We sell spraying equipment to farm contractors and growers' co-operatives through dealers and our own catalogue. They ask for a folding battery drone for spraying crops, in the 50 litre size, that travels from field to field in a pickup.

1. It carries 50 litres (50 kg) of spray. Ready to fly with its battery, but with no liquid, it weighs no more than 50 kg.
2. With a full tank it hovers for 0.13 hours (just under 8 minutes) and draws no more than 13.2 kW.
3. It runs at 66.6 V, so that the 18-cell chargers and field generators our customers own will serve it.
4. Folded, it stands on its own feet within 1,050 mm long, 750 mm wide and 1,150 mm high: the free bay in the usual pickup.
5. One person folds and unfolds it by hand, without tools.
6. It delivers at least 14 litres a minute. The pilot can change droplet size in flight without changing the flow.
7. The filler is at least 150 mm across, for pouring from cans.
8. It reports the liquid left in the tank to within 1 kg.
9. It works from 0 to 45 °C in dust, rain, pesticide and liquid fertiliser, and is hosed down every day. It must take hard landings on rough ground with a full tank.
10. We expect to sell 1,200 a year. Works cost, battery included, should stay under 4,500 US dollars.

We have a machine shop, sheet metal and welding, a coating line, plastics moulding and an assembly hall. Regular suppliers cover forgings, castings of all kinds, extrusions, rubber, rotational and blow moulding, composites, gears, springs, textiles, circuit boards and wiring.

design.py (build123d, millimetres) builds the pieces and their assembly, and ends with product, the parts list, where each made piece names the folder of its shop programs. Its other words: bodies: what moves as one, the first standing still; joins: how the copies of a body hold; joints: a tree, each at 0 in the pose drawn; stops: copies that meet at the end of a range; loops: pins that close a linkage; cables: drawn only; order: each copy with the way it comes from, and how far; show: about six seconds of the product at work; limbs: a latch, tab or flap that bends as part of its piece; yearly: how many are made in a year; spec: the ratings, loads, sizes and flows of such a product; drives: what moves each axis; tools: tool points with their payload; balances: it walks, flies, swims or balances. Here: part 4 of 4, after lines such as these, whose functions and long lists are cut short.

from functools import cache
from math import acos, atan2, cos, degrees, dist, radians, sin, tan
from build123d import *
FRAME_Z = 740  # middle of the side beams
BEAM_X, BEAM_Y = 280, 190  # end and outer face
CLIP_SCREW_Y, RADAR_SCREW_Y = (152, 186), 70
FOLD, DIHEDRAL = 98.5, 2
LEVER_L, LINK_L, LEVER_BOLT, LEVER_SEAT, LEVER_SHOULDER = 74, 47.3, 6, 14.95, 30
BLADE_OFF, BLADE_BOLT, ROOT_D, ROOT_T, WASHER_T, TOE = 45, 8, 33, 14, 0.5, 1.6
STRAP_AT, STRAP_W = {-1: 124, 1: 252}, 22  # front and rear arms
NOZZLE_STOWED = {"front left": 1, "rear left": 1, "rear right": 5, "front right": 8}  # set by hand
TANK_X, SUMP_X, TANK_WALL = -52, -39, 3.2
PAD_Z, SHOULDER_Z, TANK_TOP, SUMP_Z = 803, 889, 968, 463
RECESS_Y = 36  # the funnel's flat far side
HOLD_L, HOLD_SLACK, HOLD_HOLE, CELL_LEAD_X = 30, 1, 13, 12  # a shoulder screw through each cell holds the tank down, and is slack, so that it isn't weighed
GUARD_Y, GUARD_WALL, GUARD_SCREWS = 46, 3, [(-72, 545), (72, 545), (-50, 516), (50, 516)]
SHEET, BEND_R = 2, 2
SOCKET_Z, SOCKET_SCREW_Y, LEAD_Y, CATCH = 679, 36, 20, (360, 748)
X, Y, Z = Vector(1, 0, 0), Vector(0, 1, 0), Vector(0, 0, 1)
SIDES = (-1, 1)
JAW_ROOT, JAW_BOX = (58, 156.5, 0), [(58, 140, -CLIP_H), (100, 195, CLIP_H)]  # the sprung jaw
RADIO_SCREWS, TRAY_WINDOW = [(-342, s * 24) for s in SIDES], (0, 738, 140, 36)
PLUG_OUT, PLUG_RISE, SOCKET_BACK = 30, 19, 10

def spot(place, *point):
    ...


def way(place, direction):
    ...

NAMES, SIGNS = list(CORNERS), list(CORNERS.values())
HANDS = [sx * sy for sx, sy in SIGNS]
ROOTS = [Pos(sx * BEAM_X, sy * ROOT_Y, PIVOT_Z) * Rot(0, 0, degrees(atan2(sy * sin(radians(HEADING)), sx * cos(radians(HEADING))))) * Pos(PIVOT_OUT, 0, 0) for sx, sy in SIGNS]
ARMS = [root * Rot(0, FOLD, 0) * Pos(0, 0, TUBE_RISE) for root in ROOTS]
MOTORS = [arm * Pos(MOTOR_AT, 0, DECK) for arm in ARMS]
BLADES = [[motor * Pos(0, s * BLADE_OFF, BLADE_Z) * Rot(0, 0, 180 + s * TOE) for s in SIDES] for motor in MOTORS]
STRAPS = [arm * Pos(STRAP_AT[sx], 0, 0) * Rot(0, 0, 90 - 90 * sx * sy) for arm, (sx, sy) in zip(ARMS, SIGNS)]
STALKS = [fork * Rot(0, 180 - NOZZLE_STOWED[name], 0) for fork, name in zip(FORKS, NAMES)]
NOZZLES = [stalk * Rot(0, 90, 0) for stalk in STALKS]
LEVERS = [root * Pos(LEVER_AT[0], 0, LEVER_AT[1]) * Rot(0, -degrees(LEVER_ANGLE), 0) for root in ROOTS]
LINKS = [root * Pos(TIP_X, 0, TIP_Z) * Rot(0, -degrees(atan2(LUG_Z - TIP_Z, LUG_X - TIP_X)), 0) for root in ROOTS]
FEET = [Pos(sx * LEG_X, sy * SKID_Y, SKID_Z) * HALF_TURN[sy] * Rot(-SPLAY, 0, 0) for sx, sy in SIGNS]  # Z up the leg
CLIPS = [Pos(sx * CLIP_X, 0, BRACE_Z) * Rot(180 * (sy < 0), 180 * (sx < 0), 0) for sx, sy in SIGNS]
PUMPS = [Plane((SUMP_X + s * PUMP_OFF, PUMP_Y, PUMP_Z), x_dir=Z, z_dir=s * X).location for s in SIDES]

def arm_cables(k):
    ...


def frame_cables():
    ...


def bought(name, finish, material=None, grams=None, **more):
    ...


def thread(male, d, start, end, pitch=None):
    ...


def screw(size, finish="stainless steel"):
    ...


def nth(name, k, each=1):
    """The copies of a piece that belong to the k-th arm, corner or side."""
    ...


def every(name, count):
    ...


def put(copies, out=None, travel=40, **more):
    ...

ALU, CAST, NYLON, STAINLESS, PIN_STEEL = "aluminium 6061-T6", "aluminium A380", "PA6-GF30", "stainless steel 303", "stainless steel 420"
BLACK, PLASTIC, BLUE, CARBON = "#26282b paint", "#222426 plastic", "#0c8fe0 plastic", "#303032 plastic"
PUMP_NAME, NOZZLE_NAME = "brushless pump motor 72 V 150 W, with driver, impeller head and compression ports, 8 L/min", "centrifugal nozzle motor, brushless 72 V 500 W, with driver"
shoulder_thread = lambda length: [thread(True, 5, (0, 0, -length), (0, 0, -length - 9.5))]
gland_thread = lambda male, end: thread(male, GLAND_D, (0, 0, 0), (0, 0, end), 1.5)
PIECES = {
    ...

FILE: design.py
    "Hold-down screw": bought("low-head shoulder screw 6 x 30, M5, with locking patch", "stainless steel", "stainless steel", 10, threads=shoulder_thread(HOLD_L)),
    "Guard boss": bought("spin-weld HDPE boss with M5 insert", "white plastic", "HDPE", 4, threads=[thread(False, 5, (0, 0, GUARD_Y - RECESS_Y), (0, 0, 1.5))]),
    "Outlet boss": bought("spin-weld HDPE boss M20 x 1.5", "white plastic", "HDPE", 4, threads=[thread(False, 20, (0, 0, 13), (0, 0, 1), 1.5)]),
    "Tank outlet": bought("screw-in suction strainer M20 x 1.5, 50 mesh, 16 x 60, with O-ring and compression nut for 13 mm hose", PLASTIC, "PP", 9, threads=[thread(True, 20, (0, 0, 13), (0, 0, 3), 1.5)]),
    "Vent valve": bought("duckbill vent valve for a 10 mm hole", "black rubber", "rubber EPDM", 2),
    "Rear pump": bought(PUMP_NAME, PLASTIC, "PP", 440),
    "Front pump": bought(PUMP_NAME, PLASTIC, "PP", 440),
    "Impeller": bought(PUMP_NAME, "white plastic", "PP", 60),
    "Flow meter": bought("two-channel ultrasonic flow meter with four solenoid valves and push-in ports, 12 V 8 W, CAN", PLASTIC, "PP", 190),
    "Flight controller": bought("flight controller with two IMUs, barometer and RTK receiver, 12 to 100 V 15 W, damped inside", "#6a6c70 paint", "aluminium", 380),
    "Camera": bought("pilot camera with two lamps, 12 V 10 W", PLASTIC, "aluminium", 140),
    "Radio": bought("2.4 GHz control and video link, 12 V 6 W", BLACK, "aluminium", 110, threads=[thread(False, 4, (0, y, 0), (0, y, 10)) for _, y in RADIO_SCREWS]),
    "RTK antenna": bought("helical RTK antenna on a post, 5 V", PLASTIC, "ASA", 35, threads=[thread(False, 5, (0, 0, 0), (0, 0, 12))]),
    "Radar": bought("obstacle and terrain radar 77 GHz, 12 V 8 W, CAN", PLASTIC, "PC", 420, threads=[thread(False, 5, (0, s * RADAR_SCREW_Y, 0), (-11.5, s * RADAR_SCREW_Y, 0)) for s in SIDES]),
    "Battery socket": bought("floating six-blade battery socket 100 V, 350 A, 700 A peak", PLASTIC, NYLON, 240, threads=[thread(False, 4, (BEAM_X + SHEET, s * SOCKET_SCREW_Y, SOCKET_Z), (BEAM_X + SHEET + 10, s * SOCKET_SCREW_Y, SOCKET_Z)) for s in SIDES]),
    "Battery": bought("lithium battery pack 18S 66.6 V 30 Ah, 600 A peak, with protection board, thermistor, pre-charge and power button", "#4a4c50 plastic", "PC-ABS", 12000),

    "Battery lug": bought("right-angle crimp lug 35 mm2, M6, sleeved", "tin", "copper", 16),
    "Cable lugs": bought("two crimp lugs 10 mm2, M6, back to back, sleeved", "tin", "copper", 8),
    "Hub lug": bought("crimp lug 1.5 mm2, M6", "tin", "copper", 1),
    "Cable gland": bought("cable gland M20 x 1.5 for 6 to 12 mm, IP68, with sealing ring", PLASTIC, "PA6", 10, threads=[gland_thread(True, -9)]),
    "Lock nut": bought("gland lock nut M20 x 1.5", PLASTIC, "PA6", 2, threads=[gland_thread(False, 4)]),
    "Lid socket": bought("keyed panel socket M20, 10 poles, 100 V 5 A, IP68, with sealing ring", PLASTIC, "PA6", 12, threads=[gland_thread(True, -SOCKET_BACK), thread(True, 16, (0, 0, 3), (0, 0, 12), 1)]),
    "Lid plug": bought("keyed angled plug, 10 poles, 100 V 5 A, IP68", PLASTIC, "PA6", 16, threads=[thread(False, 16, (0, 0, 3), (0, 0, 12.6), 1)]),
    "Sealing washer": bought("bonded sealing washer 4.1 x 8 x 1", "stainless steel", "stainless steel", 0.3),
    "Tie saddle": bought("screw-down cable tie saddle 23 x 14, M4", PLASTIC, "PA6", 1),
    "Lead tie": bought("cable tie 2.5 x 140", PLASTIC, "PA6", 0.4),
    "Tube rivet": bought("sealed stainless blind rivet 4.8 x 12", "blackened steel", "stainless steel", 2.5, set=True),
    "Foam screw": bought("knurled thumb screw M5 x 60, nylon head", PLASTIC, "stainless steel", 12, threads=[thread(True, 5, (0, 0, -35), (0, 0, -60))]),
    "Lever bolt": bought("low-head shoulder screw 6 x 30, M5", "stainless steel", "stainless steel", 10, threads=shoulder_thread(LEVER_SHOULDER)),
    "Pad insert": screw("INSERT M5x9.5", "brass"),
    **{name: screw(size) for name, size in {  # every screw in a metal thread goes in with locking compound
        "Flange screw": "ISO4762 M5x12", "Lip screw": "ISO4762 M4x12", "Cross screw": "ISO7380 M5x12", "Clip screw": "ISO4762 M5x35", "Clip nut": "ISO4032 M5",
        "Pivot washer": "ISO7089 M6", "Pivot screw": "ISO4762 M6x12", "Lever washer": "ISO7089 M5", "Lever nut": "ISO7040 M5", "Wave washer": "DIN137 M8",
        "Disc screw": "ISO4762 M3x10", "Guard screw": "ISO4762 M5x10", "Pump screw": "TAPPING 3.5x13", "Avionics screw": "ISO4762 M4x10", "Antenna screw": "ISO4762 M5x12",
        "Radar screw": "ISO4762 M5x30", "Socket screw": "ISO4762 M4x10", "Box screw": "ISO4762 M4x35", "Terminal screw": "ISO4762 M6x10", "Bar screw": "TAPPING 2.9x13", "Box tapping screw": "TAPPING 2.9x9.5",
        "Lid screw": "TAPPING 2.9x13", "Saddle screw": "ISO4762 M4x12", "Cover screw": "ISO4762 M4x10", "Clinch nut": "CLINCH M4"}.items()},
    **{name: screw(size, "blackened steel") for name, size in {
        "Motor screw": "ISO4762 M6x50", "Controller screw": "ISO4762 M4x50", "Clamp screw": "ISO4762 M5x16", "Shaft screw": "ISO4762 M6x12", "Cell screw": "ISO4762 M4x20"}.items()},
}

OPEN, SPREAD = FOLD + DIHEDRAL, 90 + TOE
PEELED, PARTED, HALF_OPEN, JAW_SWING = 70, 12, 70, 9.5  # the blades are unstrapped and parted before an arm comes right up, so that their tips pass the latch
BLADE_SWING, NOZZLE_SWING = {-1: 226, 1: 213}, 195  # until a blade meets the hub, and a stalk the mount
BODIES = {
    "frame": ["Side beam-1"],
    "tank": ["Tank-1", "Strainer-1", "Cap gasket-1", "Filler cap-1", "Vent valve-1", "Drain cap-1", "Drain gasket-1", "Filler neck-1", "Drain neck-1", "Pump guard-1", "Rear pump-1", "Front pump-1", "Flow meter-1",
             *every("Tank pad", 4), *every("Pad insert", 4), *every("Hold-down screw", 4), *every("Guard boss", 4), *every("Outlet boss", 2), *every("Tank outlet", 2), *every("Guard screw", 4), *every("Pump screw", 10)],
    "front impeller": ["Impeller-1"],
    "rear impeller": ["Impeller-2"],
}
JOINS = [  # the landing gear is TIG welded; necks, pads and bosses are welded to the tank
    *([piece, "Tank-1", "weld"] for piece in ["Filler neck-1", "Drain neck-1"] + every("Tank pad", 4) + every("Guard boss", 4) + every("Outlet boss", 2)),
    *([insert, pad, "press"] for insert, pad in zip(every("Pad insert", 4), every("Tank pad", 4))),
    ["Cap gasket-1", "Filler cap-1", "press"], ["Drain gasket-1", "Drain cap-1", "press"], ["Vent valve-1", "Filler cap-1", "snap"], ["Battery-1", "Battery cradle-1", "snap"],
    *([f"Slot grommet-{n}", f"Side beam-{n}", "snap"] for n in (1, 2)), *([clinch, "Avionics tray-1", "press"] for clinch in every("Clinch nut", 6)),
    *([rivet, f"Side beam-{n % 2 + 1}" if n < 10 else "Cross member-2", "crimp"] for n, rivet in enumerate(every("Rivet nut", 12))),
    *([tie, "Brace-1", "tie"] for tie in every("Lead tie", 2)),
]
JOINTS = [  # the tank rests on its four posts; it lifts out once the hold-down screws, its plug and the arms' hoses are undone
    {"name": "tank lift", "type": "slide", "on": "frame", "moves": "tank", "at": (TANK_X, 0, PAD_Z), "axis": (0, 0, 1), "range": [0, HOLD_SLACK], "holds_by": "load"},
    *({"name": f"{end} pump", "type": "hinge", "on": "tank", "moves": f"{end} impeller", "at": spot(pump, 0, 0, 0), "axis": way(pump, Z)} for end, pump in zip(("front", "rear"), PUMPS)),
]
DRIVES = [{"joint": f"{end} pump", "by": [f"{end.title()} pump-1", f"Impeller-{k + 1}"], "rated": 0.16, "peak": 0.3, "speed": 54000} for k, end in enumerate(("front", "rear"))]
STOPS = [{"joint": "tank lift", "at": 0, "between": ["Tank pad-1", "Load cell-1"]}, {"joint": "tank lift", "at": HOLD_SLACK, "between": ["Hold-down screw-1", "Load cell-1"]}]
LOOPS, LIMBS, ARM_STEPS, PROPELLER_STEPS, GEAR_STEPS = [], [], [], [], []

for k, name in enumerate(NAMES):
    (sx, sy), hand, root, arm, stalk = SIGNS[k], HANDS[k], ROOTS[k], ARMS[k], STALKS[k]
    one = lambda piece: nth(piece, k)[0]
    two = lambda piece: nth(piece, k, 2)
    bracket, blades = f"Hinge bracket {'AB'[k % 2]}-{k // 2 + 1}", nth(("Blade CCW", "Blade CW")[k % 2], k // 2, 2)
    tape, washers = f"{'Front' if sx < 0 else 'Rear'} strap-{k // 2 + 1}", nth("Blade washer", k, 4)
    inserts = [[*nth("Blade eye", 2 * k + j, 2), tang] for j, tang in enumerate(two("Blade tang"))]  # lower eye, upper eye, tang
    along, side, up, outward, rod, nose = (Vector(way(p, d)) for p, d in ((arm, X), (arm, Y), (arm, Z), (root, X), (LINKS[k], X), (stalk, X)))
    BODIES |= {
        f"{name} arm": [*map(one, ("Arm sleeve", "Arm tube", "Upper mount", "Lower mount", "Speed controller", "Arm lamp", "Motor base", "Stator", "Wing screw", "Fork nut", "Latch strap")), tape,
                        *two("Tube rivet"), *two("Pivot bush"), *two("Bearing outer ring"), *two("Friction washer"), *nth("Motor screw", k, 4), *nth("Controller screw", k, 4)],
        f"{name} lever": [*map(one, ("Latch lever", "Lever bolt", "Lever washer", "Lever nut"))],
        f"{name} link": [*map(one, ("Link rod", "Cross pin", "Link pin"))],
        f"{name} rotor": [*map(one, ("Motor shaft", "Bearing spacer", "Magnet ring", "Rotor cap", "Lower clamp", "Upper clamp", "Shaft washer", "Shaft screw")), *two("Bearing inner ring"), *two("Blade screw"), *two("Wave washer"), *washers, *nth("Clamp screw", k, 4)],
        f"{name} blade 1": [blades[0], *inserts[0]],
        f"{name} blade 2": [blades[1], *inserts[1]],
        f"{name} stalk": [*map(one, ("Stalk", "Nozzle motor", "Band clamp"))],
        f"{name} disc": [*map(one, ("Nozzle shaft", "Spray disc", "Disc screw"))],
    }
    JOINS += [
        [one("Leg"), f"Skid-{k // 2 + 1}", "weld"], [one("Leg flange"), one("Leg"), "weld"], [one("Brace lug"), one("Leg"), "weld"], [one("Skid plug"), f"Skid-{k // 2 + 1}", "press"],
        *([tie, half, "tie"] for tie in two("Foot tie") for half in two("Foot half")),
        [bracket, f"Side beam-{k // 2 + 1}", "glue"], [bracket, f"Cross member-{(sx + 3) // 2}", "glue"],
        [one("Arm tube"), one("Arm sleeve"), "glue"], *([rivet, one("Arm tube"), "stake"] for rivet in two("Tube rivet")), *([bush, one("Arm sleeve"), "press"] for bush in two("Pivot bush")),
        [tape, one("Arm tube"), "tie"], [one("Latch strap"), one("Arm tube"), "tie"], *([blade, metal, "overmould"] for blade, insert in zip(blades, inserts) for metal in insert),
        [one("Stator"), one("Motor base"), "glue"], [one("Magnet ring"), one("Rotor cap"), "press"], [one("Magnet ring"), one("Rotor cap"), "glue"], [one("Motor shaft"), one("Rotor cap"), "press"],
        *([race, one("Motor base"), "press"] for race in two("Bearing outer ring")), *([race, one("Motor shaft"), "press"] for race in two("Bearing inner ring")),
        [one("Band clamp"), one("Stalk"), "clamp"], [one("Nozzle motor"), one("Stalk"), "press"],
    ]
    hinge = lambda joint, on_body, moves, place, axis, **more: {"name": f"{name} {joint}", "type": "hinge", "on": on_body, "moves": f"{name} {moves}", "at": spot(place, 0, 0, 0), "axis": tuple(axis), **more}
    pair = lambda joint, value: {f"{name} {joint} {j}": value for j in (1, 2)}
    freed = {**pair("strap", PEELED), f"{name} jaw": JAW_SWING}  # the tube itself pushes the jaw aside on its way out
    parted, half_open = {**freed, **pair("blade", PARTED)}, {**freed, f"{name} fold": HALF_OPEN}
    raised = {**freed, **pair("blade", SPREAD), f"{name} fold": OPEN}
    LIMBS += [{"name": f"{name} strap {j + 1}", "of": tape, "box": [(-STRAP_W, min(0, s * 150), 5), (STRAP_W, max(0, s * 150), 150)],
               "at": spot(STRAPS[k], 0, s * 30, 5), "axis": way(STRAPS[k], -s * X), "range": [0, PEELED]} for j, s in enumerate(SIDES)]
    LIMBS.append({"name": f"{name} jaw", "of": one("Stow clip"), "box": JAW_BOX, "at": spot(CLIPS[k], *JAW_ROOT), "axis": way(CLIPS[k], -Z), "range": [0, JAW_SWING]})
    JOINTS += [
        hinge("fold", "frame", "arm", root, -side, range=[0, OPEN], after=parted, holds_by=[one("Stow clip"), one("Arm tube")]),
        hinge("latch", "frame", "lever", LEVERS[k], -side),
        hinge("latch link", f"{name} lever", "link", LINKS[k], -side),
        hinge("rotor", f"{name} arm", "rotor", MOTORS[k], hand * up, after=raised),
        *(hinge(f"blade {j + 1}", f"{name} rotor", f"blade {j + 1}", BLADES[k][j], -s * up, range=[0, BLADE_SWING[s * hand]], after=half_open, holds_by=[washers[2 * j + 1], inserts[j][1]]) for j, s in enumerate(SIDES)),
        hinge("nozzle", f"{name} arm", "stalk", stalk, -side, range=[0, NOZZLE_SWING - NOZZLE_STOWED[name]], after=raised, holds_by=[two("Friction washer")[0], one("Stalk")]),
        hinge("disc", f"{name} stalk", "disc", NOZZLES[k], nose),
    ]
    # With the arm on its stop, a hand presses the lever through dead centre (0.35 of squeeze) onto the sleeve, 5 degrees beyond (0.2)
    LOOPS.append({"between": [f"{name} link", f"{name} arm"], "at": spot(LINKS[k], LINK_L, 0, 0), "axis": tuple(side)})
    STOPS.append({"joint": f"{name} fold", "at": OPEN, "between": [one("Arm sleeve"), bracket]})
    DRIVES += [{"joint": f"{name} rotor", "by": [one("Stator"), one("Magnet ring")], "rated": 17, "peak": 40, "speed": 16200},
               {"joint": f"{name} disc", "by": [one("Nozzle motor"), one("Nozzle shaft")], "rated": 0.3, "peak": 0.4, "speed": 90000}]
    lower_bearing, upper_bearing = map(list, zip(two("Bearing outer ring"), two("Bearing inner ring")))
    both = lambda piece, travel: [put(copy, s * side, travel) for copy, s in zip(two(piece), SIDES)]
    ARM_STEPS += [
        {"group": f"{name} clip", "steps": [put(one("Stow clip")), put(two("Clip nut"), Z, 20)]}, put(f"@{name} clip", sx * X, 30), put(two("Clip screw"), -sx * X, 40),
        {"group": f"{name} motor", "steps": [
            put(one("Motor base")), put(lower_bearing, -up, 15), put(one("Bearing spacer"), up, 40), put(upper_bearing, up, 15),
            put(one("Stator"), up, 40), put(one("Motor shaft"), -up, 85),
            {"group": f"{name} bell", "steps": [put(one("Rotor cap")), put(one("Magnet ring"), -up, 10)]}, put(f"@{name} bell", up, 70)]},
        {"group": f"{name} nozzle", "steps": [
            put(one("Stalk")), put(one("Band clamp"), nose, 20), put([one("Nozzle motor"), one("Nozzle shaft")], nose, 45), put(one("Spray disc"), nose, 10), put(one("Disc screw"), nose, 15), *both("Friction washer", 10)]},
        {"group": f"{name} boom", "steps": [
            put(one("Arm sleeve")), *both("Pivot bush", 12), put(one("Arm tube"), along, 85), put(two("Tube rivet"), -up, 15), put(one("Lower mount"), -up, 40), put(one("Upper mount"), up, 40),
            put(f"@{name} motor", up, 20), put([one("Speed controller"), one("Arm lamp")], up, 20), put(nth("Motor screw", k, 4) + nth("Controller screw", k, 4), -up, 55),
            put(f"@{name} nozzle", -up, 60), put(one("Wing screw"), side, 55), put(one("Fork nut"), -side, 15), put(one("Link pin"), side, 25), put(one("Link rod"), -rod, 15)]},
        put(f"@{name} boom", outward, 120), put(one("Pivot pin"), hand * side, 80), *both("Pivot washer", 10), *both("Pivot screw", 15),
        {"group": f"{name} latch", "steps": [put(one("Latch lever")), put(one("Cross pin"), side, 55)]},
        put(f"@{name} latch", -rod, 25), put(one("Lever bolt"), -side, 45), put(one("Lever washer"), side, 12), put(one("Lever nut"), side, 12),
    ]
    PROPELLER_STEPS += [
        put(one("Lower clamp"), up, 15), put(nth("Clamp screw", k, 4), up, 20), put(one("Shaft washer"), up, 10), put(one("Shaft screw"), up, 15), put(washers[0::2], up, 10),
        *({"group": blade, "steps": [put(lower), put(tang, up, 5), put(upper, up, 5), put(blade, up, 20)]} for blade, (lower, upper, tang) in zip(blades, inserts)),
        *(put(f"@{blade}", up, 40) for blade in blades[::hand]), put(washers[1::2], up, 10), put(one("Upper clamp"), up, 10), put(two("Wave washer"), up, 10), put(two("Blade screw"), up, 35), put([tape, one("Latch strap")], in_place="tied"),
    ]
    GEAR_STEPS += [put(one("Skid plug"), sx * X, 20), *(put(half, way(FEET[k], s * Y), 30) for half, s in zip(two("Foot half"), SIDES)), put(two("Foot tie"), in_place="tied")]


def leg_frame(n, s):
    corners = (2 * n, 2 * n + 1)
    return [{"group": f"leg frame {n + 1}", "steps": [put(f"Skid-{n + 1}"), put(nth("Leg", n, 2), way(FEET[corners[0]], Z), 20), put(nth("Leg flange", n, 2), -s * Y, 30), put(nth("Brace lug", n, 2), -s * Y, 20)]},
            put(f"@leg frame {n + 1}", s * Y, 50), put(nth("Flange screw", n, 8), s * Y, 15), put(nth("Lip screw", n, 4), -Z, 15)]


ORDER = [
    put("Cross member-1"), put("Hinge bracket A-1", -Y, 90), put("Hinge bracket B-2", Y, 90), put(every("Side beam", 2), X, 65),
    {"group": "rear end", "steps": [put("Cross member-2"), put("Hinge bracket B-1", -Y, 90), put("Hinge bracket A-2", Y, 90)]}, put("@rear end", X, 65),
    put(every("Rivet nut", 10), Z, 12), put(every("Rivet nut", 12)[10:], -X, 12), put(every("Tie saddle", 2), Z, 10), put(every("Saddle screw", 2), Z, 15),
    put("Slot grommet-1", Y, 10), put("Slot grommet-2", -Y, 10), *leg_frame(0, -1),
    {"group": "front brace", "steps": [put("Brace-1"), put(every("Brace spacer", 6), -X, 25)]}, put("@front brace", Y, 40),
    {"group": "rear brace", "steps": [put("Brace-2"), put(every("Brace spacer", 10)[6:], X, 25)]}, put("@rear brace", Y, 40), *leg_frame(1, 1), *GEAR_STEPS,
    {"group": "avionics", "steps": [
        put("Avionics tray-1"), put(every("Clinch nut", 6), X, 10), put("Radio-1", Z, 10), put(every("RTK antenna", 2), Z, 10), put(every("Avionics screw", 8)[6:] + every("Antenna screw", 2), -Z, 15),
        put("Flight controller-1", -Z, 70), put(every("Avionics screw", 4), -X, 15), put("Camera-1", -X, 10), put(every("Avionics screw", 6)[4:], -X, 35)]},
    put("@avionics", -X, 20), put(nth("Cross screw", 0, 4), -X, 15),
    {"group": "cradle", "steps": [put("Battery cradle-1"), put("Battery socket-1", X, 20), put(every("Socket screw", 2), -X, 15)]},
    put("@cradle", X, 20), put(nth("Cross screw", 1, 4), X, 15),
    {"group": "box", "steps": [put("Power box-1"), put(every("Cable gland", 2), X, 15), put(every("Lock nut", 2), -X, 45), put(every("Lead seal", 2), -X, 40)]}, put("@box", -X, 30),
    put(every("Sealing washer", 2), -X, 45), put(every("Box screw", 2), -X, 80), put([*every("Bus bar", 2), "Hub board-1"], -X, 45), put(every("Box tapping screw", 6) + every("Bar screw", 4), -X, 45),
    put(every("Load cell", 4), Z, 10), put(every("Cell screw", 8), Z, 25),
    put(["Front foam-1", "Rear foam-1"], -Z, 125), put(every("Foam screw", 4), -Z, 65), put(["Hood-1", "Rear cover-1"], Z, 145), put(every("Cover screw", 4), Z, 45),
    put("Radar-1", -X, 20), put(every("Radar screw", 2), X, 35), put(every("Lead tie", 2), in_place="tied"),
    *ARM_STEPS,
    put(every("Battery lug", 2) + every("Cable lugs", 4) + every("Hub lug", 2), -X, 45), put(every("Terminal screw", 8), -X, 45), put("Lid gasket-1", -X, 10),
    {"group": "box lid", "steps": [put("Power box lid-1"), put(every("Lid socket", 2), -X, 15), put(every("Lock nut", 4)[2:], X, 15)]}, put("@box lid", -X, 20), put(every("Lid screw", 12), -X, 20),
    {"group": "spray tank", "steps": [
        put("Tank-1"), put("Filler neck-1", Z, 10), put(["Drain neck-1", *every("Tank pad", 4)], -Z, 25), put(every("Pad insert", 4), -Z, 25), put(every("Guard boss", 4) + every("Outlet boss", 2), Y, 30),
        put("Pump guard-1", Y, 130), put(every("Guard screw", 4), Y, 15), put(every("Tank outlet", 2), Y, 80),
        put(["Front pump-1", "Impeller-1"], Y, 20), put(["Rear pump-1", "Impeller-2"], Y, 20), put("Flow meter-1", Y, 20), put(every("Pump screw", 10), Y, 150),
        {"group": "drain", "steps": [put("Drain cap-1"), put("Drain gasket-1", Z, 25)]}, put("@drain", -Z, 40),
        put("Strainer-1", Z, 75), {"group": "lid", "steps": [put("Filler cap-1"), put("Cap gasket-1", -Z, 30), put("Vent valve-1", Z, 10)]}, put("@lid", Z, 30)]},
    put("@spray tank", Z, 440), put(every("Hold-down screw", 4), -Z, 110), put(every("Lid plug", 2), -X, 11), *PROPELLER_STEPS, put("Battery-1", Z, 190),
]

everywhere = lambda joint, value: {f"{name} {joint}": value for name in NAMES}
product = {
    "name": "Folding crop-spraying quadcopter, 50 litre size",
    "yearly": 1200,
    "pieces": PIECES,
    "bodies": BODIES,
    "joins": JOINS,
    "joints": JOINTS,
    "loops": LOOPS,
    "stops": STOPS,
    "limbs": LIMBS,
    "drives": DRIVES,
    "balances": True,
    "tools": [{"on": "Tank-1", "at": (TANK_X, 0, FRAME_Z), "payload_kg": 50}],
    # Main rail: battery, 66.6 V, 200 A in loaded hover, 600 A for seconds at full thrust; its button and protection board switch everything off.
    #   Socket -> two 2 AWG leads -> bus bars -> a pair of 8 AWG leads to each speed controller -> three 8 AWG phase leads to its stator (66 A in hover, 135 A at full thrust).
    #   Each controller feeds its lamp and, by a 4 mm lead down the stalk, its nozzle motor (7.5 A). Motors are sensorless and unbraked. No fuse stands in a lift motor's way.
    # Payload rail: bus bars -> hub board, 66.6 V, on a 10 A fuse -> the lid's payload plug -> a 4 mm lead to each pump (2.3 A).
    # Controller rail: hub board, 66.6 V, on a 2 A fuse and a surge filter -> the lid's other plug -> a 6 mm lead to the flight controller (0.6 A).
    # 12 V: hub board, 1 A, on a fuse and a surge filter of its own -> payload plug -> flow meter with valves. The flight controller's own 12 V, 2 A, feeds radio, camera and radar; two coaxial leads reach the antennas.
    # 3.3 V: hub board -> the four load cells, their converter, and the processor that reports the weight on the payload's CAN bus.
    # Throttle: flight controller -> hub board -> a PWM wire of its own in the 4 mm lead to each speed controller, with a CAN bus at 125 kbit/s as its back-up. The pilot disarms by radio.
    #   Pumps, meter and weighing have a second CAN bus, so that a wet plug there leaves the motors alone.
    # Liquid: sump -> two 13 mm hoses -> pumps -> two 10 mm hoses -> meter and valves -> an 8 mm hose through beam, bracket, arm and stalk to each nozzle.
    "cables": [cable for k in range(4) for cable in arm_cables(k)] + frame_cables(),
    "order": ORDER,
    "show": [
        {"move": {**everywhere("strap 1", PEELED), **everywhere("strap 2", PEELED)}, "seconds": 0.5},
        {"move": {**everywhere("blade 1", PARTED), **everywhere("blade 2", PARTED), **everywhere("jaw", JAW_SWING)}, "seconds": 0.5},
        {"move": everywhere("fold", OPEN), "seconds": 1.6},
        {"move": {**everywhere("jaw", 0), **everywhere("blade 1", SPREAD), **everywhere("blade 2", SPREAD), **{f"{name} nozzle": 90 - NOZZLE_STOWED[name] for name in NAMES}}, "seconds": 1.4},
        {"move": {**everywhere("rotor", 1080), **everywhere("disc", 1440), "front pump": 1440, "rear pump": 1440}, "seconds": 3, "steady": True},
    ],
    "spec": {"grams": 50000, "volts": 66.6, "watts": 13200, "run_hours": 0.13},
}
